**Kick-off: servo gear motor for parcel sorters**

The national postal operator is refitting the diverters in its sorting centres and has put the drives out to tender. We will bid with a servo gear motor: a motor that drives through a pinion, with position feedback and a way to hold the load when power fails. Volume is 2,000 a year. To win we need a works cost of about 350 euros.

**Duty.** 2 N m continuous at 3,000 rpm, both ways, in halls of up to 40 °C; 6 N m peak for acceleration. With power off, the shaft must hold 2 N m. Position must be absolute within a turn and resolve 0.01°. Diverters creep into place, so cogging must stay below 0.05 N m. The shaft must take 100 N endwise, either way.

**Fits the existing machine**
- Flange to IEC FT85: 70 mm pilot, four M6 screws from the machine's side on an 85 mm circle.
- The machine's spur wheel is 15 mm wide, its middle 17 mm ahead of the flange face. It needs a mating pinion of 30 teeth, module 0.8, 20° pressure angle.
- Supply is a 230 V three-phase inverter and 24 V DC. The present cables stay and arrive from behind: 9 mm power (three phases and earth) and 7 mm signal (five pairs).
- Room, cables apart: 240 mm behind the flange face, 60 mm from the shaft axis to the sides and below, 100 mm above.
- Mass no more than 5.5 kg, since one fitter lifts it into place overhead.

**Environment and upkeep.** Paper dust and cleaning spray: IP54. Bearings must last 20,000 hours at rated load. The tender asks for bearings and shaft seals in standard catalogue sizes, and for a feedback unit that can be changed with the motor still on the machine.

Layout, processes and suppliers are open.

# The design

**What the machine asks of the shaft**

The pinion's pitch radius is 12 mm. At 6 N m the tooth force is 6 / 0.012 / cos 20° = 530 N; at 2 N m it is 177 N. It acts 17 mm ahead of the flange. Rated power is 2 × 314 = 630 W. The hard limits are mass, heat in the given room, and works cost.

**1. The pinion sits directly on the motor shaft**

The machine wants 2 N m at 3,000 rpm, which a motor of this size gives without a reducer. A gearbox would add length, backlash and cost.

Teeth cut into the shaft itself lose. The front bearing has a 15 mm bore and could pass neither the 25.6 mm teeth nor the 20 mm collar behind it. So the pinion is a separate piece of 42CrMo4.

**2. A short stator with a fan, not a long one without**

The stator is 76 mm outside, 44 mm in the bore and 50 mm long. On a 42.8 mm rotor, 2 N m means an air-gap shear of 2 / (2π × 0.0214² × 0.05) = 14 kPa, and three times that at peak.

Four coils in series hold 28 m of 0.6 mm wire: 0.0172 × 28.0 / 0.283 = 1.7 ohms a phase cold, and about 2.2 at 100 °C. At an estimated 2.9 A the copper then loses 3 × 2.9² × 2.2 = 56 W, the iron about 16 W and the brake's coil 10 W more. Still air takes roughly 10 W/m²K from 0.058 m² of body sides, so the body would run about 140 K over the hall. At 40 °C that passes the 130 °C that the PET slot liners stand.

Doubling the stack could do without a fan and just fit in 240 mm. It adds about 1.3 kg of iron, copper and magnets before shaft and housing are counted, and breaks the 5.5 kg limit. An 80 mm fan is far lighter than that metal; whether one to IP54 is also cheaper must still be priced. Air carries 82 W at a 14 K rise with 5 litres a second.

**3. Air runs in the corners of a square body**

The flange is 90 mm square and the stator round, so the corners are free. The fan draws air through the rear grille. Part of it leaves along the body's flats; the rest runs through four corner ducts, outside the sealed space, and out at a turned neck behind the flange.

One long casting loses: over 86 mm, 2° of draft takes 6 mm from a duct 16.5 mm wide. Stator housing and brake housing are therefore cut from one 6063 extrusion, whose die costs little. Of the body, only the short sections with hubs, inner walls or bosses are cast.

**4. Smooth creep from magnets in two rows**

Twelve slots and eight poles cog 24 times a turn, every 15°. Sixteen crowned magnets stand in two rows 7.5° apart, so that the rows oppose each other. One lamination serves both: its key tab lies 3.75° off a pole, and the rear half of the core is turned over.

**5. Bearings and shaft**

The bearings' middles are 98.5 mm apart, and the teeth overhang the front one by 31.5 mm. At peak the front bearing carries 530 × 130 / 98.5 = 700 N, the rear one 170 N. The brake goes behind the rear bearing; in front, its 24 mm would raise the front load to about 830 N.

The front 6202 takes the 100 N endwise load. Its inner ring lies between collar and circlip, its outer ring between a shoulder and a keeper plate. The rear 6201 floats under a 55 N wave washer, so heat can lengthen the shaft.

The C45 shaft is weakest at the pinion's keyway. On the 8.5 mm left there, shear of 50 MPa and bending of 57 MPa combine to about 105 MPa, against a yield of some 340. That is static: fatigue at keyway, undercuts and circlip groove must be worked out before release. The 4 × 4 × 18 key bears 1,090 N / (14 × 1.5) = 52 MPa.

**6. The stator must not turn when warm**

The stack, 76.05 mm or more across, is shrunk into a 76 H7 bore, which can leave as little as 0.02 mm of interference. Warming by 80 K opens 76 × 11e-6 × 80 = 0.067 mm. An M4 dog-point screw therefore enters a notch in the stack.

**7. Brake and encoder are bought**

A spring-applied brake holds 2.5 N m without power. A 17-bit absolute encoder sits on the shaft end under one central screw. A thin spring arm stops its case from turning but follows run-out. Its lead unplugs at the case.

**8. Leads, cables and the box**

The box stands on top, where 100 mm is allowed. Phase and thermistor leads rise through one slot, brake and encoder leads through another. Both M16 glands face rearward. A metal box joins the cable screens and earth to the body, which plastic would not.

The signal cable's five pairs go to supply, clock, data, brake and thermistor. The fan therefore has its own 24 V socket on the cowl.

**Making**

- Front shield, rear shield, encoder housing: A356, gravity die cast, then turned. Draft is mostly 1 to 2°, with 1.5 mm of stock on turned faces. At 2,000 a year this tooling is cheaper than pressure dies.
- Stator and brake housings: extruded, sawn, bored.
- Terminal box and lid: A380, pressure die cast for their thin walls; the lead ways and the lid's screw holes are cored.
- Cowl (PC-ABS) and end insulators (PBT-GF30): moulded with draft.
- Laminations: 200,000 of each kind a year, so progressive dies.
- Shaft: turned, ground on its seats, with undercuts for the wheel. Pinion: hobbed, broached, hardened. Balance rings: turned brass.
- Bearing keeper, encoder lid, torque arm: laser cut; the arm is folded.
- Slot liners, wedges and gaskets: die cut. Boards: FR4.
- Bought: magnets, wire, bearings, seals, brake, encoder, fan, glands, connectors, screws.

**Assembly and service**

1. Stack, insulate and wind the stator; solder the ring board; shrink the housing on; fit the dog screw.
2. Build the rotor and press on the rear bearing. Seat the front bearing in its warmed shield under the keeper.
3. Stand the rotor on a sleeve under the rear bearing's inner ring. Press on the front shield by its bearing's inner ring, then fit circlip, seal, key and pinion. At 0.012 mm of interference the pinion may need π × 11 × 22.5 × 86 MPa × 0.15 = 10 kN, which must not pass through the balls.
4. Slide the rotor into the stator; add the rear shield and tie screws.
5. Add brake, brake housing and encoder housing, laying the leads through their slot; then encoder and lid.
6. Mount the box, its contents and the cables; fit the cowl with its fan last.

To change the encoder, take off cowl and lid, unplug the lead, and undo the centre screw and four arm screws. The new unit must be zeroed to the rotor.

**Check against the brief**

- 2 N m at 3,000 rpm and 40 °C: to be tested. It takes an estimated 143 V of the 230 V.
- 6 N m peak: to be tested. Coils of 75 turns of 0.5 mm wire would take an estimated 283 V for it at 3,000 rpm, and so hold it only to about 2,300 rpm. The 52 turns of 0.6 mm wire take 283 × 52 / 75 = 196 V of the 230 V. In return they draw 9.4 A at peak instead of 6.5 A; whether the machine's inverter can give that must be checked.
- Holding 2 N m: met, 2.5 N m.
- Absolute position, 0.01°: met, 360 / 2¹⁷ = 0.003°.
- Cogging below 0.05 N m: to be tested; estimate 0.02, before scatter in making.
- 100 N endwise: met. Rearward, it puts 33 N on each M3 keeper screw, 7 MPa, and 6 MPa on the circlip's groove. Forward, the washer adds up to 74 N; the 6202 stands about 0.5 × 3.75 kN. A rearward push above 55 N (36 to 74 N with tolerances) takes up the front bearing's play.
- Flange, wheel and present cables: met, with a 70 mm pilot, four M6 threads on 85 mm, and glands for 7 and 9 mm. Supply: met in voltage; the inverter's current is to be checked. The teeth span 7.5 to 26.5 mm ahead of the flange, the wheel 9.5 to 24.5. The fan needs one extra 24 V lead; the operator must be asked whether it can be laid.
- Room: met. 223 mm behind the flange with screw heads, 52 mm to sides and below, 87.5 mm above.
- Mass: met, 4.6 kg estimated.
- IP54: to be tested. The body is sealed, but its form A shaft seal has no dust lip; form AS in the same size should replace it. The fan stands in the dusty air stream, so fan and fan socket are bought to IP54 too, at a higher price. The fan is 25 mm deep; a plain one of 15 mm would save 10 mm of cowl, which the room does not ask for. Should dust still choke the air, the body would head for 180 °C, so the inverter is set to stop the motor when the thermistor reads 120 °C, 10 K below what the slot liners stand. It sits on one coil's end turn, so tests must show that no slot runs over 10 K hotter.
- Bearings, 20,000 h: to be tested for grease life. Fatigue life under the rated tooth force alone is about (7.8 / 0.234)³ million turns, some 200,000 h; a constant 100 N endwise as well would still leave over 30,000 h.
- Standard bearings and seal: met, 6202, 6201 and DIN 3760.
- Feedback unit changed in place: to be tested in the machine. Its own screws, the lid's and the cowl's are all reached from behind. Cowl screws from the corners would leave a screwdriver only 60 × √2 − 63 = 22 mm of the given room. The four therefore enter lugs at the corners of the encoder housing, since fan and ducts take the space inside; their heads clear the cowl's side by 67.1 − 4 − 62.5 = 0.6 mm. The given room ends 240 − 223 = 17 mm behind the motor, so whether the machine is open there, for a screwdriver and for drawing off the cowl, must be checked first.
- 350 euros: not costed; parts, tooling and labour must be priced before the bid. The shared extrusion, gravity castings and single rotor lamination serve it; whether the short blown stator does depends on the price of its fan.

One trade-off remains: the pinion's press fit needs the sleeve at the rear bearing, so a worn pinion is a workshop job.

design.py (build123d, millimetres) builds the pieces and their assembly, and ends with product, the parts list, where each made piece names the folder of its shop programs. Its other words: bodies: what moves as one, the first standing still; joins: how the copies of a body hold; joints: a tree, each at 0 in the pose drawn; flexible: thin and springy; cables: drawn only; order: each copy with the way it comes from, and how far; show: about six seconds of the product at work; stands: false if it is held, hung or bolted down; mounted: what a wall, door or bench holds; in_place: wound, tied or threaded where it sits; carries: the load of its use; yearly: how many are made in a year; spec: the ratings, loads, sizes and flows of such a product; drives: what moves each axis; tolerances: datums, sizes and fits that matter, by piece. Part 1 of 3:

FILE: design.py
"""Flange-mounted servo motor with pinion, holding brake, encoder, fan cowl and terminal box.

Round pieces are built along their own z, which lies along the shaft; their own y is up.
Places named ..._X are measured along the shaft from the flange face.
"""
from math import acos, cos, degrees, hypot, lcm, radians, sin, sqrt, tan

from build123d import *


# Body: a square with chamfered corners, in five sections
FLANGE, CORNER = 90, 4
FRONT_L, HOUSING_L, REAR_L, BAY_L = 24, 86, 23, 23
SENSOR_L = 28  # its end lies under the cowl
HOUSING_X = FRONT_L
REAR_X = HOUSING_X + HOUSING_L
BAY_X = REAR_X + REAR_L
SENSOR_X = BAY_X + BAY_L
END_X = SENSOR_X + SENSOR_L
DRAFT, CORE_DRAFT, PIN_DRAFT = 1, 2, 6
STOCK, LEAD_IN, EDGE_BREAK = 1.5, 0.5, 0.3
SWING = 146  # clears the corners and the cowl's lugs
SEAM_D = 119.6  # beyond it each joint face is chamfered, so that the seams are notched at the corners

# Flange face: IEC 60072-1 FT85 (B14), a 70 j6 pilot and four M6 threads for screws from the machine's side
PILOT_D, PILOT_H = 70, 2.5
MOUNT_PCD, MOUNT_M, MOUNT_THREAD = 85, 6, 14
DISH_IN, DISH_OUT = 38, 63  # ring recess inside the pilot

# Extruded profile: a raised band on each flat, an air duct in each corner
BAND_W, BAND_H = 46, 0.7
NECK_D, NECK_L, TUBE_D = 94, 9, 81
DUCT_WALL, RAW_BORE = 2, 72.6
PORT, PORT_D = (17.5, 39.5), 4.5  # eight screw ports
CAST_DUCT = (24.5, 41, 34)  # inner side, outer side and start of the corner of the cored ducts

# Section joints: spigot, O-ring, dowel and screws
REGISTER_D, SPIGOT_L, SPIGOT_BORE = 76, 5, 68
FRONT_REGISTER_D = 74  # a step under the stator's seat, so that both are bored from the rear in one chucking
SPIGOT_PLAY = 0.03  # g7 in H7, both finish turned
ORING_ID, FRONT_ORING_ID, ORING_CORD = 73.5, 71.5, 1.5
GROOVE_DEPTH, GROOVE_W, GROOVE_AT = 1.15, 2, 1.2
DOWEL, DOWEL_D, DOWEL_L, DOWEL_SLIP = (-8, -41), 3, 8, 3.1
DOWEL_IN, DOWEL_ROOM, LONG_DOWEL_L = 5, 4, 30
COUNTERBORE_D, TIE_SUNK, REAR_SUNK, TIE_THREAD = 7.5, 17, 9, 9.5

# Stator: 12 slots, tooth coils of 52 turns
SLOTS, STATOR_BORE, STACK_X, STACK_L, SHEET_T = 12, 44, 38, 50, 0.5
STATOR_D, STATOR_BAND = REGISTER_D + 0.08, (-0.03, 0.06)  # shrink fit
SHEETS = round(STACK_L / SHEET_T)
TOOTH_W, SHOE_AT, YOKE_AT, SLOT_MOUTH, SLOT_R = 6, 23.5, 32.5, 2, 0.7
STACK_NOTCHES, STACK_NOTCH_W, STACK_NOTCH_DEPTH = 3, 2.6, 1.5
DOG_X, DOG_SCREW_L, DOG_D, DOG_L = 80, 8, 2.5, 2  # ISO 4028 M4: holds the stack when heat eases the shrink fit
# Liner and wedge shut each slot all round and stand 3 past the stack: 2.8 or more of creepage from wire to iron
LINER_T, WEDGE_W, WEDGE_T = 0.25, 6.2, 0.5
CAP_T, CAP_D, CAP_RIM_T, CAP_RIM_H, CAP_LIP_H, CAP_LIP_T, CAP_LIP_W = 3, 71, 1.5, 8.5, 6.5, 1.1, 5.6
CAP_BORE = STATOR_BORE + 0.4
WINDING_L, COIL_WINDOW = STACK_L + 2 * CAP_T, TOOTH_W + 2 * LINER_T
COIL_AT, COIL_GAP = 24.8, 1.8  # the coils leave room for the wedge, and a lane for the winding needle
WIRE_D, WIRE_END, WIRE_OUT = 0.68, (28.5, 3.5), 1
PCB_T, RING_D, RING_BORE = 1.6, 72, 44.6
RING_X = STACK_X + STACK_L + CAP_RIM_H
WIRE_HOLE, PHASE_HOLE, PHASE_R, PHASE_ANGLES = 0.95, 1.3, 24.3, (105, 90, 75)
PROBE, PROBE_R, PROBE_COIL, PROBE_HOLE = (5, 4.5, 0.9), 27, 5, 2  # thermistor on an end turn

# Rotor: 8 poles of surface magnets under glass bands
# Crowned magnets, in two rows half a cogging period apart, keep the cogging to 1% of rated torque
POLES, AIR_GAP, TAPE_T = 8, 0.6, 0.2
MAGNET_T, MAGNET_W, MAGNET_CROWN_R, ROW_L = 3, 12, 12, STACK_L / 2
SKEW = 180 / lcm(SLOTS, POLES)
ROTOR_D = STATOR_BORE - 2 * AIR_GAP
MAGNET_D = ROTOR_D - 2 * TAPE_T
CORE_D = MAGNET_D - 2 * MAGNET_T
CORE_BORE, CORE_RIB_W, CORE_RIB_H, CORE_HOLE, CORE_HOLE_PCD = 17, 1.9, 1, 3, 25
CORE_TAB, CORE_KEYWAY = (2.95, 1), (3, 1.3)  # width and depth
BALANCE_D, BALANCE_T = 42, 4

# Bearings (bore, outside, width) and what locates them
FRONT_BEARING, FRONT_BEARING_X = (15, 35, 11), 9  # 6202
REAR_BEARING, REAR_BEARING_X = (12, 32, 10), 108  # 6201
SEAL, SEAL_STOP_D, RELIEF_D, RELIEF_L = (15, 26, 7), 24, 30, 1.5  # DIN 3760
KEEPER_X = FRONT_BEARING_X + FRONT_BEARING[2]
KEEPER_D, KEEPER_SEAT_D, KEEPER_BORE, KEEPER_T, KEEPER_PCD = 55, 55.4, 30, 3, 45
KEEPER_NIP = 0.2  # the outer ring, 0 to 0.12 under its width, stands proud of its seat and takes the screws' force
KEEPER_SEAT_X = KEEPER_X - KEEPER_NIP
FRONT_SEAT_D = FRONT_BEARING[1] - 0.02  # N7 for a C3 bearing: makes up for what 60 K open the aluminium
WAVE_D, WAVE_BORE, WAVE_T, WAVES = 31.6, 25, 0.35, 3
WAVE_FREE, WAVE_GAP = 3, 2  # 55 N; 36 to 74 N over the 0.35 either way that the lengths add up to
WAVE_X = REAR_BEARING_X + REAR_BEARING[2]
CREEP_RING_ID, CREEP_GROOVE_D = 31.5, 34.3  # an O-ring keeps the floating outer ring from creeping round
CREEP_RING_X = REAR_BEARING_X + REAR_BEARING[2] / 2
CLIP_T, CLIP_GROOVE_W, FRONT_CLIP, REAR_CLIP = 1, 1.1, (14.3, 18.5), (9.6, 13.2)  # DIN 471: groove, outside

# Cast hubs, webs and ribs
RIBS, RIB_W, RIB_THREAD, POCKET_D, CAST_R = 6, 6.5, 8, 66, 2
FRONT_HUB_D, FRONT_WEB_Z = 45, 6
REAR_HUB_D, REAR_HUB_Z, REAR_RIB_Z, REAR_WEB_Z, REAR_PASS_D = 42, -3, 1, 9, 22
SENSOR_BORE, SENSOR_WALL, SENSOR_PASS_D, BOSS_D = 72, 4, 20, 8
TRIPOD = 30  # first of three screws round the shaft; the top stays free for leads

# Brake and encoder
BRAKE_X, BRAKE_D, BRAKE_L, BRAKE_PCD = 124, 60, 24, 52
BRAKE_COIL_L, BRAKE_PLATE_T, BRAKE_BORE, BRAKE_DISC_D = 15, 3, 22, 44
BRAKE_NOTCH, BRAKE_NOTCH_Z, BRAKE_LEAD_R = (12, 5), 10, 27.5
HUB_X, HUB_L, HUB_D, HUB_BORE = 137, 10, 18, 10
BRAKE_KEY, BRAKE_KEY_X = (3, 8, 1.8), HUB_X + HUB_L / 2  # DIN 6885 A: width, length, depth in the shaft
ENCODER_X, ENCODER_D, ENCODER_L, ENCODER_HUB_D, ENCODER_BORE, ENCODER_FLOOR = 161.5, 38, 20, 13, 8, 3
ENCODER_THREAD, SENSOR_LEAD_R, SENSOR_WAY_R = 6, 28.5, 27.5
ENCODER_PLUG_Z, ENCODER_PLUG_R, ENCODER_FLAT = 11, 18.8, 17.5
ARM_X, ARM_ANGLE, ARM_T, ARM_BEND_R, ARM_W, ARM_BORE = 159.5, 45, 0.3, 1.2, 14, 24
ARM_CASE_Z, ARM_LEG_AT, ARM_FOOT_Z, ARM_FOOT_AT = 15, 22, 8, 27.5
ARM_SCREW_GAP, ARM_END = 7, 4
PLATE_T, PLATE_W, PLATE_ARM = 2.5, 88, 47
END_RECESS_D, END_RECESS = 76.3, GROOVE_DEPTH  # the lid's O-ring is squeezed 23%, as those on the spigots are

# Pinion
MODULE, TEETH, PRESSURE_ANGLE, BACKLASH = 0.8, 30, 20, 0.05
PINION_X, PINION_L, PINION_HUB_D, PINION_HUB_L = -32.5, 25, 22, 6
PINION_D = MODULE * (TEETH + 2)
PINION_SEAT_X = PINION_X + PINION_L
SET_SCREW_M, SET_SCREW_L, SET_SCREW_AT = 3, 4, 3
PINION_BORE, PINION_KEYWAY = 11, 1.8  # H7 on k6
PINION_KEY, PINION_KEY_X = (4, 18, 2.5), -19.5  # DIN 6885 A

# Shaft: diameter and end of each step from the tip
BEARING_GRIP, BOND_GAP, SLIP = 0.004, 0.05, 0.02
JOURNAL_BAND = (-0.003, 0.005)  # with the grip, k5
SHAFT_END_X, SHAFT_THREAD = 170, 11  # an M4 centre in each end; the rear one holds the encoder
SHAFT_STEPS = [
    (PINION_BORE + 0.01, PINION_SEAT_X),
    (14, -PILOT_H),
    (FRONT_BEARING[0] + BEARING_GRIP, KEEPER_X),
    (20, STACK_X - BALANCE_T),
    (CORE_BORE - BOND_GAP, STACK_X + STACK_L + BALANCE_T + 1),
    (16, REAR_BEARING_X),
    (REAR_BEARING[0] + BEARING_GRIP, WAVE_X + 1),
    (11.6, HUB_X),
    (HUB_BORE - SLIP, HUB_X + HUB_L + 4),
    (ENCODER_BORE - SLIP, SHAFT_END_X),
]
UNDERCUT_DEPTH, UNDERCUT_L, UNDERCUT_R = 0.2, 2, 0.6  # DIN 509 E
SHOULDERS = {PINION_SEAT_X: -1, KEEPER_X: -1, REAR_BEARING_X: 1}  # those with an undercut, and the side on which their seat lies
SHAFT_GROOVES = [(FRONT_CLIP[0], FRONT_BEARING_X - CLIP_GROOVE_W), (REAR_CLIP[0], HUB_X + HUB_L)]

# Cowl
COWL_X, COWL_L, COWL_W, COWL_CORNER, COWL_WALL, COWL_EDGE_R = 174, 46, 104, 15.5, 2, 2.5
COWL_SCREW_R, COWL_THREAD = 67.1, 9  # the screw heads pass outside the cowl's corners
COWL_LUG_W, COWL_LUG_REACH, COWL_LUG_T = 9, 8.7, 3
COWL_END, COWL_INNER_R = 2.5, 1  # the grille bears a hand's 100 N at 22 MPa
FAN_W, FAN_T, FAN_HOLES, FAN_BORE, FAN_HUB_D, BLADES = 80, 25, 71.5, 77, 32, 7  # standard 80 mm fan
FAN_SEAT_H, FAN_PAD_D = 1.5, 7.5  # the hub stands 3 from the grille, which gives 2.1 under that hand
FAN_X = COWL_X + COWL_L - COWL_END - FAN_SEAT_H - FAN_T
GRILLE_RADII, GRILLE_SLOT, GRILLE_SPOKE = (18, 24, 30, 36), 4, 6
SOCKET_X, SOCKET_Y, SOCKET = 197, -29, (16, 8, 8)
SOCKET_NICK, SOCKET_NICK_GAP = (1.2, 0.8, 3), 11
SOCKET_WINDOW, SOCKET_TAIL = (13, 6), 6
AXIS_Z = COWL_W / 2

# Terminal box; places inside it are measured from the middle of its underside
BOX_X, BOX_L, BOX_W, BOX_H, BOX_R = 107, 96, 58, 29.5, 4
GASKET_T, GASKET_GAP, FOOT_D, LID_PAD = 1.5, 1, 7, (8.6, 5)  # cast pads stop the foam at a third of squeeze
GASKET_SUNK = (GASKET_T - GASKET_GAP) / 2
BOX_Z = AXIS_Z + FLANGE / 2 + GASKET_GAP
LID_SKIRT, LID_CROWN, LID_BEVEL, LID_NOTCH, LID_SCREW_IN = 6.5, 4.5, 42, 9.5, 5
LID_Z = BOX_H + GASKET_GAP
LID_SCREWS = (BOX_L - 2 * LID_SCREW_IN, BOX_W - 2 * LID_SCREW_IN)
GLAND_Y, GLAND_Z, GLAND_AF, GLAND_L = 11.5, 17, 18, 26.5
GLAND_M, GLAND_PITCH, GLAND_THREAD, GLAND_BORE, GLAND_INSERT = 16, 1.5, 6, 10.5, (13, 9)  # EN 60423 M16 x 1.5
INSERT_Z = GLAND_L - GLAND_INSERT[1] - 1
INSERT_LIP_T, INSERT_LIP_L = 0.7, 2  # the rubber that swells out of the cap nut
JACKET_IN, JACKET_OUT = GLAND_THREAD + 0.5, GLAND_L + 5
GLAND_SEAT, GLAND_SEAT_D = BOX_L / 2 - 0.7, 21
BOX_WALL, BOX_BACK, BOX_FLOOR, COLUMN, POST_D, POST_Z, POST_THREAD = 3, 4.7, 2.5, 9, 7.5, 8, 5.2
LID_WALL, LID_THREAD, COLUMN_CORE_D, COLUMN_CORE_H = 3.5, 10, 5.5, 16
BOX_SCREW_Y, BOX_SCREW_XS, BOX_THREAD = 12.5, (71, 140), 5.5  # the gasket seals round the rear pair on the brake housing alone
PHASE_WAY_X, SIGNAL_WAY_X, WAY_L, WAY_W = 100, 143, 18, 9  # slots whose grommets pass the leads' plugs
SEAT_GASKET = (90, 44)
TERMINAL_AT, TERMINAL, TERMINAL_PITCH, TERMINAL_ENTRY = (15, 13), (17, 22, 8), 8, 4
EARTH_AT, EARTH_Z, EARTH_POST_D, EARTH_THREAD = (-26, 13), 12, 9, 8
LUG_T, LUG_L, LUG_BARREL, WASHER_T = 0.8, 14, 3.8, 0.5
BOARD_AT, BOARD, BOARD_HOLES, BOARD_HOLE_D = (-3, -14.5), (66, 19), [(-19, -4.5), (24, -4.5)], 3.2
HEADERS = {"Host": (10, 7, -5.5), "Encoder": (6, 13, 5.5), "Brake": (3, 26, 5.5), "Thermistor": (2, -14, 5.5)}  # JST PH: poles and place
HEADER_PITCH, HEADER_W, HEADER_H, HEADER_FLOOR, PLUG_TOP = 2, 4.5, 6, 1.5, 8
PLUG_Z = POST_Z + PCB_T + PLUG_TOP

# The two cables, and the curves in which they lie
SIGNAL_CABLE_D, POWER_CABLE_D = 7, 9
SIGNAL_CABLE_WAY = [(203, -GLAND_Y, 119), (236, -8, 124), (264, 3, 112), (269, 24, 83), (258, 38, 40), (241, 18, 9), (233, -15, 4), (234, -45, 4), (236, -74, 4), (246, -102, 4)]
POWER_CABLE_WAY = [(205, GLAND_Y, 112), (250, 19, 109), (275, 42, 116), (272, 71, 139), (233, 80, 154), (192, 80, 154), (150, 80, 137), (122, 80, 95), (118, 84, 40), (130, 120, 6), (145, 160, 5)]

# Screws: pitch, clearance hole, and heads (diameter, height, key)
PITCH = {2.5: 0.45, 3: 0.5, 4: 0.7, 6: 1}
CLEAR = {2.5: 2.9, 3: 3.4, 4: 4.5}
CAP_HEAD = {3: (5.5, 3, 2.5), 4: (7, 4, 3)}
PAN_HEAD = {2.5: (5, 2.1), 3: (5.6, 2.4), 4: (8, 3.1)}
SCREWS = {
    "Cowl screw": ("ISO7045", 4, 10), "Lid screw": ("ISO7045", 4, 16),
    "Tie screw": ("ISO4762", 4, 100), "Rear screw": ("ISO4762", 4, 50), "End screw": ("ISO7045", 4, 10),
    "Keeper screw": ("ISO4762", 3, 10), "Brake screw": ("ISO4762", 3, 30), "Box screw": ("ISO4762", 3, 8),
    "Centre screw": ("ISO4762", 4, 12), "Arm screw": ("ISO7045", 3, 6), "Case screw": ("ISO7045", 2.5, 5),
    "Block screw": ("ISO7045", 2.5, 12), "Board screw": ("ISO7045", 3, 6), "Earth screw": ("ISO7045", 4, 8), "Fan screw": ("ISO7045", 4, 35),
}
PLAIN_SCREWS = ("Earth screw", "Fan screw")  # locked by washer or nut; all others have a polyamide patch, DIN 267-28

UP = (Align.CENTER, Align.CENTER, Align.MIN)
DOWN = (Align.CENTER, Align.CENTER, Align.MAX)


def turned(point, angle):
    """A point turned about the origin; a corner radius behind it is kept."""
    x, y, *radius = point
    c, s = cos(radians(angle)), sin(radians(angle))
    return (x * c - y * s, x * s + y * c, *radius)


def around(point, count, start=0):
    return [turned(point, start + 360 * k / count) for k in range(count)]


def lean(height, angle):
    """What a drafted face loses over a height."""
    return height * tan(radians(angle))


MOUNT_HOLES = around((MOUNT_PCD / 2, 0), 4, 45)
TIE_PORTS = around(PORT, 4)
REAR_PORTS = around((-PORT[0], PORT[1]), 4)
KEEPER_HOLES = around((KEEPER_PCD / 2, 0), 3, TRIPOD)
BRAKE_HOLES = around((BRAKE_PCD / 2, 0), 3, TRIPOD)
ARM_PAIR = (-ARM_SCREW_GAP / 2, ARM_SCREW_GAP / 2)
ARM_HOLES = [p for across in ARM_PAIR for p in around((across, ARM_FOOT_AT), 2, ARM_ANGLE)]
ENCODER_HOLES = [Rot(0, 0, ARM_ANGLE + side) * Location((ENCODER_FLAT, across, ARM_X + ARM_CASE_Z - ENCODER_X), (0, 90, 0))
                 for side in (0, 180) for across in ARM_PAIR]
ROWS = [(STACK_X, SKEW / 2), (STACK_X + ROW_L, -SKEW / 2)]
FAN_SCREWS = around((FAN_HOLES / 2, FAN_HOLES / 2), 4)
DIAGONALS = (45, 135, 225, 315)
HALF_SLOT = 180 / SLOTS
TOOTH_ANGLES = [2 * HALF_SLOT * k for k in range(SLOTS)]
WIRE_ENDS = [(WIRE_END[0], -WIRE_END[1]), WIRE_END]
PHASE_PADS = [turned((PHASE_R, 0), angle) for angle in PHASE_ANGLES]
PROBE_AT = turned((PROBE_R, 0), TOOTH_ANGLES[PROBE_COIL])
BOX_SCREWS = [(x - BOX_X, side * BOX_SCREW_Y) for x in BOX_SCREW_XS for side in (-1, 1)]
BOX_WAYS = [(x - BOX_X, 0) for x in (PHASE_WAY_X, SIGNAL_WAY_X)]
LID_HOLES = [(i * LID_SCREWS[0] / 2, j * LID_SCREWS[1] / 2) for i, j in ((1, 1), (-1, 1), (-1, -1), (1, -1))]
BOARD_POSTS = [(BOARD_AT[0] + x, BOARD_AT[1] + y) for x, y in BOARD_HOLES]
TERMINAL_POSTS = [(TERMINAL_AT[0], TERMINAL_AT[1] + side * TERMINAL_PITCH / 2) for side in (-1, 1)]
BOX_THREADS = [(LID_HOLES, BOX_H, 4, LID_THREAD), ([EARTH_AT], EARTH_Z, 4, EARTH_THREAD), (BOARD_POSTS, POST_Z, 3, POST_THREAD), (TERMINAL_POSTS, POST_Z, 2.5, POST_THREAD)]
COWL_HOLES = around((COWL_SCREW_R, 0), 4, DIAGONALS[0])


# ---------------------------------------------------------------- shared sketches and features

def outline(corners):
    """A polygon; a corner given as (x, y, radius) is rounded."""
    area = sum(a[0] * b[1] - b[0] * a[1] for a, b in zip(corners, corners[1:] + corners[:1]))
    with BuildSketch() as sketch:
        Polygon(*[corner[:2] for corner in (corners if area > 0 else corners[::-1])], align=None)
        for x, y, *radius in corners:
            if radius:
                fillet(sketch.vertices().sort_by_distance((x, y, 0))[0], radius[0])
    return sketch.sketch


def section(corners):
    """The half section of a round feature, from corners (diameter, z)."""
    return Plane.XZ * outline([(d / 2, *rest) for d, *rest in corners])


def bore_section(contour):
    """The same, closed along the axis."""
    return section([(0, contour[0][1]), *contour, (0, contour[-1][1])])


def level(z, sketch):
    return Plane.XY.offset(z) * sketch


def ring(outside, bore=0):
    with BuildSketch() as sketch:
        Circle(outside / 2)
        if bore:
            Circle(bore / 2, mode=Mode.SUBTRACT)
    return sketch.sketch


def lead_way(wider=0, rotation=0):
    with BuildSketch() as sketch:
        SlotOverall(WAY_L + wider, WAY_W + wider, rotation=rotation)
    return sketch.sketch


def octagon(width, corner, radius):
    half = width / 2
    return outline([turned(p, 90 * k) for k in range(4) for p in ((half, half - corner, radius), (half - corner, half, radius))])


def drafted(sketch, start, end, angle, end_radius=0):
    """A sketch drawn from z = start to z = end, its sides leaning in and its far edge rounded."""
    way = 1 if end > start else -1
    with BuildPart() as prism:
        extrude(level(start, sketch), end - start)
        draft(prism.faces().sort_by(Axis.Z)[1:-1], Plane((0, 0, start), z_dir=(0, 0, way)), angle)
        if end_radius:
            fillet(prism.edges().group_by(Axis.Z)[-1 if way > 0 else 0], end_radius)
    return prism.part


def drill_depth(size, thread):
    """Depth at full diameter of the core hole under a blind thread."""
    return thread + 2 * PITCH[size]


def drilled_hole(d, depth):
    """A blind hole from z = 0 downward, with the point of a 140 degree drill."""
    with BuildPart() as hole:
        revolve(section([(0, 0), (d, 0), (d, -depth), (0, -depth - lean(d / 2, 20))]), Axis.Z)
    return hole.part


def tapped_hole(size, thread):
    with BuildPart() as hole:
        add(drilled_hole(size - PITCH[size], drill_depth(size, thread)))
        Cylinder(size / 2, thread, align=DOWN)
    return hole.part


def from_front(points, z=0):
    """Places for holes that enter a face which looks toward the flange."""
    return [Location((x, y, z), (180, 0, 0)) for x, y in points]


def from_rear(points, z):
    return [Location((x, y, z)) for x, y in points]


def from_top(points):
    """Places (across, along) for holes that enter the top of the body."""
    return [Location((x, FLANGE / 2, z), (-90, 0, 0)) for x, z in points]


def cowl_lugs():
    """Lugs at the four corners, alike on encoder housing and cowl, for the cowl's screws."""
    with BuildSketch() as lugs:
        with PolarLocations(COWL_SCREW_R - COWL_LUG_REACH / 2, 4, DIAGONALS[0]):
            SlotCenterToCenter(COWL_LUG_REACH, COWL_LUG_W)
    return lugs.sketch


def seam_contour(face, way):
    """The chamfer on the corners of a joint face that looks that way."""
    return [(SEAM_D, face), (SEAM_D + 4, face - 2 * way), (SWING, face - 2 * way)]


def seam_cut(face, way):
    return section([*seam_contour(face, way), (SWING, face)])


def spigot_contour(face, way, register=REGISTER_D):
    """Turned outside of a spigot that stands on a joint face, from its tip to the corners."""
    d, tip = register - SPIGOT_PLAY, face + way * SPIGOT_L
    return [(d - 2 * LEAD_IN, tip), (d, tip - way * LEAD_IN), (d, face), *seam_contour(face, way)]


def spigot_cut(face, way, register=REGISTER_D):
    """What the lathe takes off round a spigot, with the O-ring's groove."""
    tip, clear = face + way * SPIGOT_L, face + way * (SPIGOT_L + 2 * STOCK)
    near, far = face + way * GROOVE_AT, face + way * (GROOVE_AT + GROOVE_W)
    contour, d, root = spigot_contour(face, way, register), register - SPIGOT_PLAY, register - 2 * GROOVE_DEPTH
    groove = [(d, far), (root, far), (root, near), (d, near)]
    return section([(POCKET_D, clear), (POCKET_D, tip), *contour[:2], *groove, *contour[2:], (SWING, clear)])


def spigot_blank(face, way, size=REGISTER_D, length=SPIGOT_L):
    """Section of the cast stub from which a spigot or pilot is turned."""
    root, tip = face + way * STOCK, size + 2 * STOCK
    foot = tip + 2 * lean(length, CORE_DRAFT)
    return bore_section([(foot + 4, face), (foot + 4, root), (foot, root, 1.5), (tip, root + way * length)])


def cavity(d, mouth, floor, radius=CAST_R):
    """Section of a round cast hollow."""
    return bore_section([(d, mouth), (d - 2 * lean(abs(mouth - floor), CORE_DRAFT), floor, radius)])


def rib_pockets(hub_d, depth):
    """The hollows between a shield's ribs, from z = 0 downward."""
    with BuildSketch() as sectors:
        add(ring(POCKET_D, hub_d))
        with PolarLocations(POCKET_D / 4, RIBS, TRIPOD):
            Rectangle(POCKET_D / 2 + 1, RIB_W, mode=Mode.SUBTRACT)
        fillet(sectors.vertices(), 2 * CAST_R)
    return [drafted(sector, 0, -depth, CORE_DRAFT, CAST_R) for sector in sectors.faces()]


def cast_ducts(length):
    """Four cored air ducts through a cast section, widest at its front."""
    inner, outer, corner = CAST_DUCT
    half = [(corner + 0.5, inner, 3), (outer, inner, 3), (outer, corner, 3)]
    corners = half + [(y, x, r) for x, y, r in reversed(half)]
    with BuildPart() as ducts:
        for k in range(4):
            extrude(level(-STOCK, outline([turned(p, 90 * k) for p in corners])), length + 2 * STOCK, taper=CORE_DRAFT)
    return ducts.part


# ---------------------------------------------------------------- housing

def housing_profile():
    """The extrusion from which stator housing and brake housing are cut."""
    half, band = FLANGE / 2, BAND_W / 2
    low, end = half - BAND_H, half - CORNER + BAND_H
    side = [(half, band - BAND_H, 0.5), (low, band, 0.5), (low, end - BAND_H, 1)]
    side = [(x, -y, r) for x, y, r in reversed(side)] + side
    far, cut = low - DUCT_WALL, low - DUCT_WALL - CORNER / 2
    with BuildSketch() as duct:
        add(outline([(band, band), (far, band), (far, cut), (cut, far), (band, far)]))
        Circle(TUBE_D / 2, mode=Mode.SUBTRACT)
        fillet(duct.vertices(), 1)
    with BuildSketch() as profile:
        add(outline([turned(p, 90 * k) for k in range(4) for p in side]))
        Circle(RAW_BORE / 2, mode=Mode.SUBTRACT)
        with PolarLocations(0, 4):
            add(duct.sketch, mode=Mode.SUBTRACT)
        with Locations(*TIE_PORTS, *REAR_PORTS):
            Circle(PORT_D / 2, mode=Mode.SUBTRACT)
    return profile.sketch


def register_contour(face, way, depth, d=REGISTER_D):
    """A bore for a spigot or the stator, with a 20 degree lead-in for the O-ring."""
    return [(d + 2 * lean(1, 20), face), (d, face + way), (d, face + way * depth)]


HOUSING_FRONT_BORE = register_contour(0, 1, STACK_X - HOUSING_X, FRONT_REGISTER_D)
HOUSING_REAR_BORE = register_contour(HOUSING_L, -1, REAR_X - STACK_X)
BAY_FRONT_BORE = register_contour(0, 1, BAY_L)
BAY_REAR_BORE = register_contour(BAY_L, -1, 2)


def make_stator_housing():
    with BuildPart() as housing:
        extrude(housing_profile(), HOUSING_L)
        # The neck opens the air ducts
        extrude(ring(SWING, NECK_D), NECK_L, mode=Mode.SUBTRACT)
        revolve(seam_cut(HOUSING_L, 1), Axis.Z, mode=Mode.SUBTRACT)
        # Register for the front shield; stator seat with its shoulder
        for contour in (HOUSING_FRONT_BORE, HOUSING_REAR_BORE):
            revolve(bore_section(contour), Axis.Z, mode=Mode.SUBTRACT)
        with Locations(*from_front([DOWEL]), *from_rear([DOWEL], HOUSING_L)):
            add(drilled_hole(DOWEL_SLIP, DOWEL_ROOM), mode=Mode.SUBTRACT)
        # Way for the phase leads and threads under the terminal box
        with BuildSketch(*from_top([(0, PHASE_WAY_X - HOUSING_X)])):
            add(lead_way())
        extrude(amount=-FLANGE / 4, mode=Mode.SUBTRACT)
        with Locations(*from_top([(0, DOG_X - HOUSING_X)])):
            Cylinder(4 / 2, FLANGE / 4, align=DOWN, mode=Mode.SUBTRACT)
        with Locations(*from_top([(side * BOX_SCREW_Y, BOX_SCREW_XS[0] - HOUSING_X) for side in (-1, 1)])):
            add(tapped_hole(3, BOX_THREAD), mode=Mode.SUBTRACT)
    return housing.part


def make_brake_housing():
    with BuildPart() as housing:
        extrude(housing_profile(), BAY_L)
        for face, way in ((0, -1), (BAY_L, 1)):
            revolve(seam_cut(face, way), Axis.Z, mode=Mode.SUBTRACT)
        for contour in (BAY_FRONT_BORE, BAY_REAR_BORE):
            revolve(bore_section(contour), Axis.Z, mode=Mode.SUBTRACT)
        with Locations(*from_front([DOWEL]), *from_rear([DOWEL], BAY_L)):
            add(drilled_hole(DOWEL_SLIP, DOWEL_ROOM), mode=Mode.SUBTRACT)
        # Way for the brake and encoder leads and threads under the terminal box
        with BuildSketch(*from_top([(0, SIGNAL_WAY_X - BAY_X)])):
            add(lead_way())
        extrude(amount=-FLANGE / 4, mode=Mode.SUBTRACT)
        with Locations(*from_top([(side * BOX_SCREW_Y, BOX_SCREW_XS[1] - BAY_X) for side in (-1, 1)])):
            add(tapped_hole(3, BOX_THREAD), mode=Mode.SUBTRACT)
    return housing.part


FRONT_CORE_D = SEAL_STOP_D - 2 * STOCK
FLANGE_CONTOUR = [(PILOT_D - 2 * LEAD_IN, -PILOT_H), (PILOT_D, LEAD_IN - PILOT_H), (PILOT_D, 0), (SWING, 0)]
SEAL_CONTOUR = [(SEAL[1] + 2 * lean(1, 20), -PILOT_H), (SEAL[1], 1 - PILOT_H), (SEAL[1], SEAL[2] - PILOT_H)]
FRONT_SEAT_CONTOUR = [
    (KEEPER_SEAT_D + 2 * LEAD_IN, KEEPER_X + STOCK), (KEEPER_SEAT_D, KEEPER_X + STOCK - LEAD_IN), (KEEPER_SEAT_D, KEEPER_SEAT_X),
    (FRONT_SEAT_D + 2 * LEAD_IN, KEEPER_SEAT_X), (FRONT_SEAT_D, KEEPER_SEAT_X - LEAD_IN), (FRONT_SEAT_D, FRONT_BEARING_X),
    (RELIEF_D, FRONT_BEARING_X), (RELIEF_D, FRONT_BEARING_X - RELIEF_L),
    (SEAL_STOP_D, FRONT_BEARING_X - RELIEF_L), (SEAL_STOP_D, -PILOT_H - 2 * STOCK),
]


def front_shield_casting():
    nose, hub, mouth = -PILOT_H - STOCK, KEEPER_X + STOCK, FRONT_L + STOCK + SPIGOT_L
    with BuildPart() as casting:
        add(drafted(octagon(FLANGE, CORNER, 1.5), FRONT_L + STOCK, -STOCK, DRAFT))
        revolve(spigot_blank(0, -1, PILOT_D, PILOT_H), Axis.Z)
        revolve(spigot_blank(FRONT_L, 1, FRONT_REGISTER_D), Axis.Z)
        revolve(section([(DISH_IN, nose), (DISH_IN + 3, 1, CAST_R), (DISH_OUT - 3, 1, CAST_R), (DISH_OUT, nose)]), Axis.Z, mode=Mode.SUBTRACT)
        # Ribbed hollow and cored bearing seat
        revolve(cavity(SPIGOT_BORE, mouth, hub, 0.5), Axis.Z, mode=Mode.SUBTRACT)
        with Locations((0, 0, hub)):
            add(rib_pockets(FRONT_HUB_D, hub - FRONT_WEB_Z), mode=Mode.SUBTRACT)
        revolve(cavity(FRONT_BEARING[1] - 2 * STOCK, hub, FRONT_BEARING_X + STOCK), Axis.Z, mode=Mode.SUBTRACT)
        add(drafted(ring(FRONT_CORE_D), FRONT_BEARING_X + STOCK, nose, CORE_DRAFT), mode=Mode.SUBTRACT)
    return casting.part


def make_front_shield():
    with BuildPart() as shield:
        add(front_shield_casting())
        clear = -PILOT_H - 2 * STOCK
        revolve(section([(0, clear), (0, -PILOT_H), *FLANGE_CONTOUR, (SWING, clear)]), Axis.Z, mode=Mode.SUBTRACT)
        revolve(spigot_cut(FRONT_L, 1, FRONT_REGISTER_D), Axis.Z, mode=Mode.SUBTRACT)
        for contour in (FRONT_SEAT_CONTOUR, SEAL_CONTOUR):
            revolve(bore_section(contour), Axis.Z, mode=Mode.SUBTRACT)
        with Locations(*from_front(MOUNT_HOLES)):
            add(tapped_hole(MOUNT_M, MOUNT_THREAD), mode=Mode.SUBTRACT)
        with Locations(*from_rear(TIE_PORTS, FRONT_L)):
            add(tapped_hole(4, TIE_THREAD), mode=Mode.SUBTRACT)
        with Locations(*from_rear(KEEPER_HOLES, KEEPER_X)):
            add(tapped_hole(3, RIB_THREAD), mode=Mode.SUBTRACT)
        with Locations(*from_rear([DOWEL], FRONT_L)):
            add(drilled_hole(DOWEL_D, DOWEL_IN + 1), mode=Mode.SUBTRACT)
    return shield.part


BRAKE_SEAT_Z = BRAKE_X - REAR_X
REAR_FLOOR_Z = WAVE_X + WAVE_GAP - REAR_X
CREEP_GROOVE_Z = CREEP_RING_X - GROOVE_W / 2 - REAR_X
REAR_CORE_D = REAR_PASS_D - 2 * STOCK
REAR_SEAT_CONTOUR = [
    (REAR_HUB_D + 2, REAR_HUB_Z - STOCK), (REAR_HUB_D + 2, REAR_HUB_Z),
    (REAR_BEARING[1] + 2 * LEAD_IN, REAR_HUB_Z), (REAR_BEARING[1], REAR_HUB_Z + LEAD_IN), (REAR_BEARING[1], REAR_FLOOR_Z),
    (REAR_PASS_D, REAR_FLOOR_Z), (REAR_PASS_D, BRAKE_SEAT_Z + 2 * STOCK),
]
BRAKE_SEAT_CONTOUR = [(BRAKE_D + 0.1 + 2 * LEAD_IN, BRAKE_SEAT_Z + STOCK), (BRAKE_D + 0.1, BRAKE_SEAT_Z + STOCK - LEAD_IN), (BRAKE_D + 0.1, BRAKE_SEAT_Z)]


def rear_shield_casting():
    hub, floor = REAR_HUB_Z - STOCK, REAR_FLOOR_Z - STOCK
    with BuildPart() as casting:
        extrude(level(-STOCK, octagon(FLANGE, CORNER, 1.5)), REAR_L + 2 * STOCK, taper=DRAFT)
        revolve(spigot_blank(0, -1), Axis.Z)
        revolve(spigot_blank(REAR_L, 1), Axis.Z)
        add(cast_ducts(REAR_L), mode=Mode.SUBTRACT)
        # Ribbed hollow round the bearing hub in front, the brake's hollow behind
        revolve(cavity(SPIGOT_BORE, -STOCK - SPIGOT_L, REAR_RIB_Z, 0.5), Axis.Z, mode=Mode.SUBTRACT)
        with Locations(*from_front([(0, 0)], REAR_RIB_Z)):
            add(rib_pockets(REAR_HUB_D + 1, REAR_WEB_Z - REAR_RIB_Z), mode=Mode.SUBTRACT)
        extrude(level(REAR_RIB_Z, ring(REAR_HUB_D)), hub - REAR_RIB_Z, taper=CORE_DRAFT)
        revolve(cavity(SPIGOT_BORE, REAR_L + STOCK + SPIGOT_L, BRAKE_SEAT_Z + STOCK), Axis.Z, mode=Mode.SUBTRACT)
        revolve(cavity(REAR_BEARING[1] - 2 * STOCK, hub, floor), Axis.Z, mode=Mode.SUBTRACT)
        extrude(level(floor, ring(REAR_CORE_D)), BRAKE_SEAT_Z + STOCK - floor, taper=CORE_DRAFT, mode=Mode.SUBTRACT)
    return casting.part


def make_rear_shield():
    with BuildPart() as shield:
        add(rear_shield_casting())
        revolve(spigot_cut(0, -1), Axis.Z, mode=Mode.SUBTRACT)
        revolve(spigot_cut(REAR_L, 1), Axis.Z, mode=Mode.SUBTRACT)
        for contour in (REAR_SEAT_CONTOUR, BRAKE_SEAT_CONTOUR):
            revolve(bore_section(contour), Axis.Z, mode=Mode.SUBTRACT)
        extrude(level(CREEP_GROOVE_Z, ring(CREEP_GROOVE_D)), GROOVE_W, mode=Mode.SUBTRACT)
        with Locations(*from_rear(TIE_PORTS, REAR_L)):
            CounterBoreHole(CLEAR[4] / 2, COUNTERBORE_D / 2, TIE_SUNK)
        with Locations(*from_rear(REAR_PORTS, REAR_L)):
            add(tapped_hole(4, TIE_THREAD), mode=Mode.SUBTRACT)
        with Locations(*from_rear(BRAKE_HOLES, BRAKE_SEAT_Z)):
            add(tapped_hole(3, RIB_THREAD), mode=Mode.SUBTRACT)
        # One long dowel clocks both joints
        with Locations(DOWEL):
            Hole(DOWEL_D / 2)
    return shield.part


ARM_SEAT_Z = ARM_X + ARM_FOOT_Z - SENSOR_X
ARM_SEAT_CONTOUR = [(POCKET_D, ARM_SEAT_Z + STOCK), (POCKET_D, ARM_SEAT_Z)]
END_RECESS_CONTOUR = [(END_RECESS_D, SENSOR_L), (END_RECESS_D, SENSOR_L - END_RECESS)]


def encoder_housing_casting():
    with BuildPart() as casting:
        extrude(level(-STOCK, octagon(FLANGE, CORNER, 1.5)), SENSOR_L + 2 * STOCK, taper=DRAFT)
        extrude(level(-STOCK, cowl_lugs()), COWL_X - SENSOR_X + STOCK, taper=DRAFT)
        revolve(spigot_blank(0, -1), Axis.Z)
        add(cast_ducts(SENSOR_L), mode=Mode.SUBTRACT)
        # An inner wall has a window for the encoder's lead and two bosses for the torque arm
        revolve(cavity(SPIGOT_BORE, -STOCK - SPIGOT_L, -SENSOR_WALL / 2, 1), Axis.Z, mode=Mode.SUBTRACT)
        revolve(cavity(SENSOR_BORE, SENSOR_L + STOCK, SENSOR_WALL / 2), Axis.Z, mode=Mode.SUBTRACT)
        extrude(level(-SENSOR_WALL / 2, ring(SENSOR_PASS_D)), SENSOR_WALL, taper=CORE_DRAFT, mode=Mode.SUBTRACT)
        extrude(level(-SENSOR_WALL / 2, Pos(0, SENSOR_WAY_R) * lead_way()), SENSOR_WALL, taper=PIN_DRAFT, mode=Mode.SUBTRACT)
        with BuildSketch(Plane.XY.offset(SENSOR_WALL / 2)):
            with PolarLocations(ARM_FOOT_AT, 2, ARM_ANGLE + 90):
                SlotCenterToCenter(ARM_SCREW_GAP, BOSS_D, rotation=90)
        extrude(amount=ARM_SEAT_Z + STOCK - SENSOR_WALL / 2, taper=CORE_DRAFT)
        fillet(casting.edges(Select.LAST).group_by(Axis.Z)[0], 1.2)
    return casting.part


def make_encoder_housing():
    with BuildPart() as housing:
        add(encoder_housing_casting())
        revolve(spigot_cut(0, -1), Axis.Z, mode=Mode.SUBTRACT)
        extrude(level(SENSOR_L, ring(SWING)), 2 * STOCK, mode=Mode.SUBTRACT)
        for contour in (ARM_SEAT_CONTOUR, END_RECESS_CONTOUR):
            revolve(bore_section(contour), Axis.Z, mode=Mode.SUBTRACT)
        with Locations(*from_rear(REAR_PORTS, SENSOR_L)):
            CounterBoreHole(CLEAR[4] / 2, COUNTERBORE_D / 2, REAR_SUNK)
        with Locations(*from_rear(TIE_PORTS, SENSOR_L)):
            add(tapped_hole(4, TIE_THREAD), mode=Mode.SUBTRACT)
        with Locations(*from_rear(ARM_HOLES, ARM_SEAT_Z)):
            add(tapped_hole(3, RIB_THREAD), mode=Mode.SUBTRACT)
        with Locations(*from_front([DOWEL])):
            add(drilled_hole(DOWEL_D, DOWEL_IN + 1), mode=Mode.SUBTRACT)
        with Locations(*from_rear(COWL_HOLES, COWL_X - SENSOR_X)):
            add(tapped_hole(4, COWL_THREAD), mode=Mode.SUBTRACT)
    return housing.part


def make_encoder_lid():
    """A cross that closes the bore and leaves the four ducts open"""
    with BuildPart() as lid:
        with BuildSketch() as cross:
            RectangleRounded(PLATE_W, PLATE_ARM, 3)
            RectangleRounded(PLATE_ARM, PLATE_W, 3)
            Circle(TUBE_D / 2 + 0.5)
            fillet([v for v in cross.vertices() if hypot(v.X, v.Y) < TUBE_D / 2 + 1], 2)
            with Locations(*TIE_PORTS):
                Circle(CLEAR[4] / 2, mode=Mode.SUBTRACT)
        extrude(amount=PLATE_T)
    return lid.part


def cowl_hollow():
    inside = octagon(COWL_W - 2 * COWL_WALL, COWL_CORNER - COWL_WALL * (2 - sqrt(2)), 2.5)
    return drafted(inside, 0, COWL_L - COWL_END, DRAFT, COWL_INNER_R)


def cowl_moulding():
    floor = COWL_L - COWL_END
    with BuildPart() as cowl:
        extrude(octagon(COWL_W, COWL_CORNER, 1.5 + COWL_WALL), COWL_L, taper=DRAFT)
        fillet(cowl.edges().group_by(Axis.Z)[-1], COWL_EDGE_R)
        # Four lugs stop on those of the encoder housing
        extrude(cowl_lugs(), COWL_LUG_T, taper=DRAFT)
        add(cowl_hollow(), mode=Mode.SUBTRACT)
        # The fan sits on four pads and on a ring, which keeps its air from running back
        with BuildSketch(Plane.XY.offset(floor)):
            add(ring(FAN_W, FAN_BORE))
            with Locations(*FAN_SCREWS):
                Circle(FAN_PAD_D / 2)
        extrude(amount=-FAN_SEAT_H)
        # Air inlet
        with BuildSketch(Plane.XY.offset(floor)) as grille:
            for radius in GRILLE_RADII:
                add(ring(2 * radius + GRILLE_SLOT, 2 * radius - GRILLE_SLOT))
            with PolarLocations(0, 4, 0, 180):
                Rectangle(COWL_W, GRILLE_SPOKE, mode=Mode.SUBTRACT)
            fillet(grille.vertices(), 1)
        extrude(amount=COWL_END, mode=Mode.SUBTRACT)
        with Locations(*FAN_SCREWS):
            Hole(CLEAR[4] / 2)
        # Window under the fan socket
        with Locations((SOCKET_Y, COWL_W / 2 - COWL_WALL, SOCKET_X - COWL_X)):
            Box(SOCKET_WINDOW[1], 2 * COWL_WALL, SOCKET_WINDOW[0], mode=Mode.SUBTRACT)
    return cowl.part


def make_cowl():
    with BuildPart() as cowl:
        add(cowl_moulding())
        with Locations(*COWL_HOLES):
            Hole(CLEAR[4] / 2)
    return cowl.part


# ---------------------------------------------------------------- stator

def slot_side(inset, radius):
    """Two corners of a slot that lies along x, moved in by inset: under the shoe and at the yoke."""
    flank = TOOTH_W / 2 + inset
    return [turned(p, -HALF_SLOT) for p in ((SHOE_AT + inset, flank, radius), (YOKE_AT - inset, flank, radius))]


def slot_wall(start, inset=0):
    """From start round the slot to its mirror image."""
    radius = SLOT_R - inset
    half = start + slot_side(inset, radius)
    bottom = ((YOKE_AT - inset) / cos(radians(HALF_SLOT)), 0, radius)
    return half + [bottom] + [(x, -y, *r) for x, y, *r in reversed(half)]


def slot_corners():
    throat = (SHOE_AT - SLOT_MOUTH / 2 * sin(radians(HALF_SLOT))) / cos(radians(HALF_SLOT))
    return slot_wall([(STATOR_BORE / 2 - 0.5, -SLOT_MOUTH / 2), (throat, -SLOT_MOUTH / 2)])


def slotted_ring(outside, bore):
    with BuildSketch() as sketch:
        add(ring(outside, bore))
        with PolarLocations(0, SLOTS, HALF_SLOT):
            add(outline(slot_corners()), mode=Mode.SUBTRACT)
    return sketch.sketch


def make_stator_lamination():
    with BuildPart() as lamination:
        extrude(slotted_ring(STATOR_D, STATOR_BORE), SHEET_T)
        # Notches for the stacking jig; the upper one takes the stator screw's dog
        with BuildSketch():
            with PolarLocations(STATOR_D / 2, STACK_NOTCHES, 90):
                RectangleRounded(2 * STACK_NOTCH_DEPTH, STACK_NOTCH_W, 0.3)
        extrude(amount=SHEET_T, mode=Mode.SUBTRACT)
    return lamination.part


def make_end_insulator():
    with BuildPart() as insulator:
        extrude(slotted_ring(CAP_D + 1, CAP_BORE), CAP_T)
        # The rim carries the winding board; the lips keep the end turns out of the bore
        top, slope = CAP_RIM_H, 2 * lean(CAP_RIM_H - CAP_T, DRAFT)
        inner = CAP_D - 2 * CAP_RIM_T
        revolve(section([(inner, CAP_T), (CAP_D, CAP_T), (CAP_D - slope, top), (inner + slope, top)]), Axis.Z)
        fillet(insulator.edges(Select.LAST).filter_by(GeomType.CIRCLE).group_by(Axis.Z)[0], EDGE_BREAK)
        with BuildSketch(Plane.XY.offset(CAP_T)):
            with PolarLocations(SHOE_AT - CAP_LIP_T / 2, SLOTS):
                Rectangle(CAP_LIP_T, CAP_LIP_W)
        extrude(amount=CAP_LIP_H - CAP_T, taper=DRAFT)
    return insulator.part


def liner_wall(inset):
    """From the tip of one shoe round the slot to the tip of the next."""
    tip = lean(SHOE_AT, HALF_SLOT) - SLOT_MOUTH / 2 / cos(radians(HALF_SLOT))
    return slot_wall([turned((SHOE_AT + inset, tip), -HALF_SLOT)], inset)


def make_slot_liner():
    with BuildPart() as liner:
        extrude(outline(liner_wall(0) + liner_wall(LINER_T)[::-1]), WINDING_L)
    return liner.part


def make_slot_wedge():
    """Pushed in between the liner's lips and the two coils."""
    with BuildPart() as wedge:
        Box(WINDING_L, WEDGE_W, WEDGE_T, align=UP)
    return wedge.part


def coil_build(x):
    """Thickness of the winding at that distance from the axis."""
    return lean(x, HALF_SLOT) - (COIL_GAP + COIL_WINDOW) / 2


def make_stator_coil():
    """52 turns round the tooth on x, drawn as one body with its two ends."""
    with BuildPart() as coil:
        for x in (COIL_AT, YOKE_AT - SLOT_R):
            build = coil_build(x)
            with BuildSketch(Plane.YZ.offset(x)):
                RectangleRounded(COIL_WINDOW + 2 * build, WINDING_L + 2 * build, build)
        loft(ruled=True)
        Box(STATOR_D, COIL_WINDOW, WINDING_L, mode=Mode.SUBTRACT)
        with Locations(*from_rear(WIRE_ENDS, WINDING_L / 2 + 1)):
            Cylinder(WIRE_D / 2, CAP_RIM_H - CAP_T - 1 + PCB_T + WIRE_OUT, align=UP)
    return coil.part


def make_winding_board():
    with BuildPart() as board:
        extrude(ring(RING_D, RING_BORE), PCB_T)
        with Locations(*[turned(end, angle) for angle in TOOTH_ANGLES for end in WIRE_ENDS]):
            Hole(WIRE_HOLE / 2)
        with Locations(*PHASE_PADS):
            Hole(PHASE_HOLE / 2)
        with Locations(PROBE_AT):
            Hole(PROBE_HOLE / 2)
    return board.part


def make_thermistor():
    with BuildPart() as probe:
        Box(*PROBE, align=UP)
    return probe.part


# ---------------------------------------------------------------- rotor

def shaft_contour():
    """From the tip to the rear end; each step has a lead-in on the side from which its piece comes."""
    first, last = SHAFT_STEPS[0][0], SHAFT_STEPS[-1][0]
    contour = [(first - 2 * LEAD_IN, PINION_X), (first, PINION_X + LEAD_IN)]
    for (d, x), (after, _) in zip(SHAFT_STEPS, SHAFT_STEPS[1:]):
        edge = min(0.3, abs(after - d) / 4)
        contour += [(d, x), (after - 2 * edge, x), (after, x + LEAD_IN)] if after > d else [(d, x - LEAD_IN), (d - 2 * edge, x), (after, x)]
    return contour + [(last, SHAFT_END_X - LEAD_IN), (last - 2 * LEAD_IN, SHAFT_END_X)]


def undercut(contour):
    """The contour with a run-out for the grinding wheel at the shoulders of pinion and bearings."""
    corners = contour[:1]
    for before, (d, x), after in zip(contour, contour[1:], contour[2:]):
        if x in SHOULDERS and d <= min(before[0], after[0]):
            run, root = UNDERCUT_L * SHOULDERS[x], d - 2 * UNDERCUT_DEPTH
            relief = [(d, x + run), (root, x + run / 2), (root, x, UNDERCUT_R)]
            corners += relief if after[0] > d else relief[::-1]
        else:
            corners.append((d, x))
    return corners + contour[-1:]


def keyway(seat, x, key):
    """Middle, overall length, width, and the heights of rim and floor over the axis."""
    width, length, depth = key
    return x, length, width, seat / 2, seat / 2 - depth

# The core's keyway runs out through the rear bearing's shoulder
KEYWAYS = [
    keyway(PINION_BORE, PINION_KEY_X, PINION_KEY),
    keyway(CORE_BORE, (STACK_X + REAR_BEARING_X) / 2, (CORE_KEYWAY[0], REAR_BEARING_X - STACK_X + CORE_KEYWAY[0], CORE_KEYWAY[1])),
    keyway(HUB_BORE, BRAKE_KEY_X, BRAKE_KEY),
]


def make_shaft():
    with BuildPart() as shaft:
        revolve(bore_section(undercut(shaft_contour())), Axis.Z)
        for d, x in SHAFT_GROOVES:
            extrude(level(x, ring(d + 2, d)), CLIP_GROOVE_W, mode=Mode.SUBTRACT)
        for x, length, width, _, floor in KEYWAYS:
            with BuildSketch(Plane.XZ.offset(-floor)):
                with Locations((0, x)):
                    SlotOverall(length, width, rotation=90)
            extrude(amount=-width, mode=Mode.SUBTRACT)
        with Locations(*from_front([(0, 0)], PINION_X), *from_rear([(0, 0)], SHAFT_END_X)):
            add(tapped_hole(4, SHAFT_THREAD), mode=Mode.SUBTRACT)
    return shaft.part


def make_rotor_lamination():
    """The poles lie half the skew beside the key tab; the rear half of the stack is turned over."""
    with BuildPart() as lamination:
        with BuildSketch():
            add(ring(CORE_D, CORE_BORE))
            with Locations((0, CORE_BORE / 2)):
                RectangleRounded(CORE_TAB[0], 2 * CORE_TAB[1], 0.3)
            # Ribs space the magnets
            with PolarLocations(CORE_D / 2, POLES, SKEW / 2 + 180 / POLES):
                RectangleRounded(2 * CORE_RIB_H, CORE_RIB_W, 0.3)
            with PolarLocations(CORE_HOLE_PCD / 2, POLES, SKEW / 2):
                Circle(CORE_HOLE / 2, mode=Mode.SUBTRACT)
        extrude(amount=SHEET_T)
    return lamination.part


def make_rotor_magnet():
    with BuildPart() as magnet:
        with BuildSketch():
            Rectangle(MAGNET_D, MAGNET_W, align=(Align.MIN, Align.CENTER))
            with Locations((MAGNET_D / 2 - MAGNET_CROWN_R, 0)):
                Circle(MAGNET_CROWN_R, mode=Mode.INTERSECT)
            Circle(CORE_D / 2, mode=Mode.SUBTRACT)
        extrude(amount=ROW_L)
    return magnet.part


def make_rotor_band():
    """The tape lies on the crowns and runs straight between them."""
    with BuildSketch() as centres:
        RegularPolygon(MAGNET_D / 2 - MAGNET_CROWN_R, POLES)
    with BuildPart() as band:
        with BuildSketch():
            offset(centres.sketch, MAGNET_CROWN_R + TAPE_T, mode=Mode.ADD)
            offset(centres.sketch, MAGNET_CROWN_R, mode=Mode.SUBTRACT)
        extrude(amount=ROW_L)
    return band.part


def make_balance_ring():
    with BuildPart() as disc:
        extrude(ring(BALANCE_D, CORE_BORE), BALANCE_T)
        chamfer(disc.edges().filter_by(GeomType.CIRCLE), EDGE_BREAK)
    return disc.part


def tooth_flank():
    """Points on the involute, from the base circle to the tip of the tooth on x."""
    pitch_r = MODULE * TEETH / 2
    base_r = pitch_r * cos(radians(PRESSURE_ANGLE))

    def unwound(r):
        return degrees(tan(acos(base_r / r)) - acos(base_r / r))

    half = 90 / TEETH - degrees(BACKLASH / 2 / pitch_r) + unwound(pitch_r)
    radii = [base_r + (PINION_D / 2 - base_r) * k / 5 for k in range(6)]
    return [turned((r, 0), unwound(r) - half) for r in radii]


SET_SCREW_HOLE = Location((0, PINION_HUB_D / 2, SET_SCREW_AT), (-90, 0, 0))


def make_pinion():
    flank = tooth_flank()
    foot = (MODULE * (TEETH / 2 - 1.5), flank[0][1] - 0.1 * MODULE)
    with BuildSketch() as tooth:
        with BuildLine():
            Polyline((foot[0], 0), foot, flank[0])
            Spline(*flank)
            RadiusArc(flank[-1], (PINION_D / 2, 0), -PINION_D / 2)
            mirror(about=Plane.XZ)
        make_face()
    with BuildPart() as pinion:
        extrude(ring(PINION_HUB_D, PINION_BORE), PINION_L)
        rims = pinion.edges().filter_by(GeomType.CIRCLE)
        chamfer([e for e in rims if e.radius < PINION_HUB_D / 2 - 1 or e.center().Z < 1], LEAD_IN)
        with BuildSketch(Plane.XY.offset(PINION_HUB_L)):
            with PolarLocations(0, TEETH):
                add(tooth.sketch)
        extrude(amount=PINION_L - PINION_HUB_L)
        # Keyway
        Box(PINION_BORE / 2 + PINION_KEYWAY, PINION_KEY[0], PINION_L, align=(Align.MIN, Align.CENTER, Align.MIN), mode=Mode.SUBTRACT)
        with Locations(SET_SCREW_HOLE):
            Cylinder(SET_SCREW_M / 2, PINION_HUB_D / 3, align=DOWN, mode=Mode.SUBTRACT)
    return pinion.part


def make_bearing_keeper():
    with BuildPart() as keeper:
        extrude(ring(KEEPER_D, KEEPER_BORE), KEEPER_T)
        with Locations(*KEEPER_HOLES):
            Hole(CLEAR[3] / 2)
    return keeper.part


ARM_ROOTS = (ENCODER_FLAT - ARM_BEND_R - 1, ARM_LEG_AT - ARM_BEND_R - 1)


def arm_frame():
    (x, y), half = ARM_ROOTS, ARM_W / 2
    side = [(x, -half), (x, half), (half, y), (-half, y)]
    with BuildSketch() as frame:
        add(outline(side + [(-u, -v) for u, v in side]))
        Circle(ARM_BORE / 2, mode=Mode.SUBTRACT)
    return frame.sketch


def make_torque_arm():
    """A frame with two pairs of folded legs, crosswise: one holds the encoder, the other stands on the housing.

    It gives 30 to 80 N/mm across the shaft and 11 N/mm along it, and holds 300 N m/rad against turning.
    """
    t, inner, outer = ARM_T, ARM_BEND_R, ARM_BEND_R + ARM_T
    (x, y), top, toe = ARM_ROOTS, ARM_CASE_Z + ARM_END, ARM_FOOT_AT + ARM_END
    case_leg = [(x, 0), (ENCODER_FLAT + t, 0, outer), (ENCODER_FLAT + t, top), (ENCODER_FLAT, top), (ENCODER_FLAT, t, inner), (x, t)]
    foot_leg = [(y, 0), (ARM_LEG_AT + t, 0, outer), (ARM_LEG_AT + t, ARM_FOOT_Z, inner), (toe, ARM_FOOT_Z),
                (toe, ARM_FOOT_Z + t), (ARM_LEG_AT, ARM_FOOT_Z + t, outer), (ARM_LEG_AT, t, inner), (y, t)]
    with BuildPart() as arm:
        extrude(arm_frame(), t)
        for plane, leg in ((Plane.XZ, case_leg), (Plane.YZ, foot_leg)):
            for side in (-1, 1):
                extrude(plane * outline([(side * u, *rest) for u, *rest in leg]), ARM_W / 2, both=True)
        with GridLocations(ARM_SCREW_GAP, 2 * ARM_FOOT_AT, 2, 2):
            Hole(CLEAR[3] / 2)
        with Locations(*[Location((0, across, ARM_CASE_Z), (0, 90, 0)) for across in ARM_PAIR]):
            Hole(CLEAR[2.5] / 2)
    return arm.part


# ---------------------------------------------------------------- terminal box

def box_opening(wall, back, column, radius):
    """The inside of box, gasket or lid: a rectangle less its four corner columns."""
    x, y = BOX_L / 2 - column, BOX_W / 2 - column

    def end(reach):
        half = [(reach, y, 2.2), (x, y, radius), (x, BOX_W / 2 - wall, 2.2)]
        return [(u, -v, r) for u, v, r in reversed(half)] + half

    return outline(end(BOX_L / 2 - back) + [turned(p, 180) for p in end(BOX_L / 2 - wall)])


def terminal_box_hollow():
    return drafted(box_opening(BOX_WALL, BOX_BACK, COLUMN, 2), BOX_H, BOX_FLOOR, CORE_DRAFT, 1)
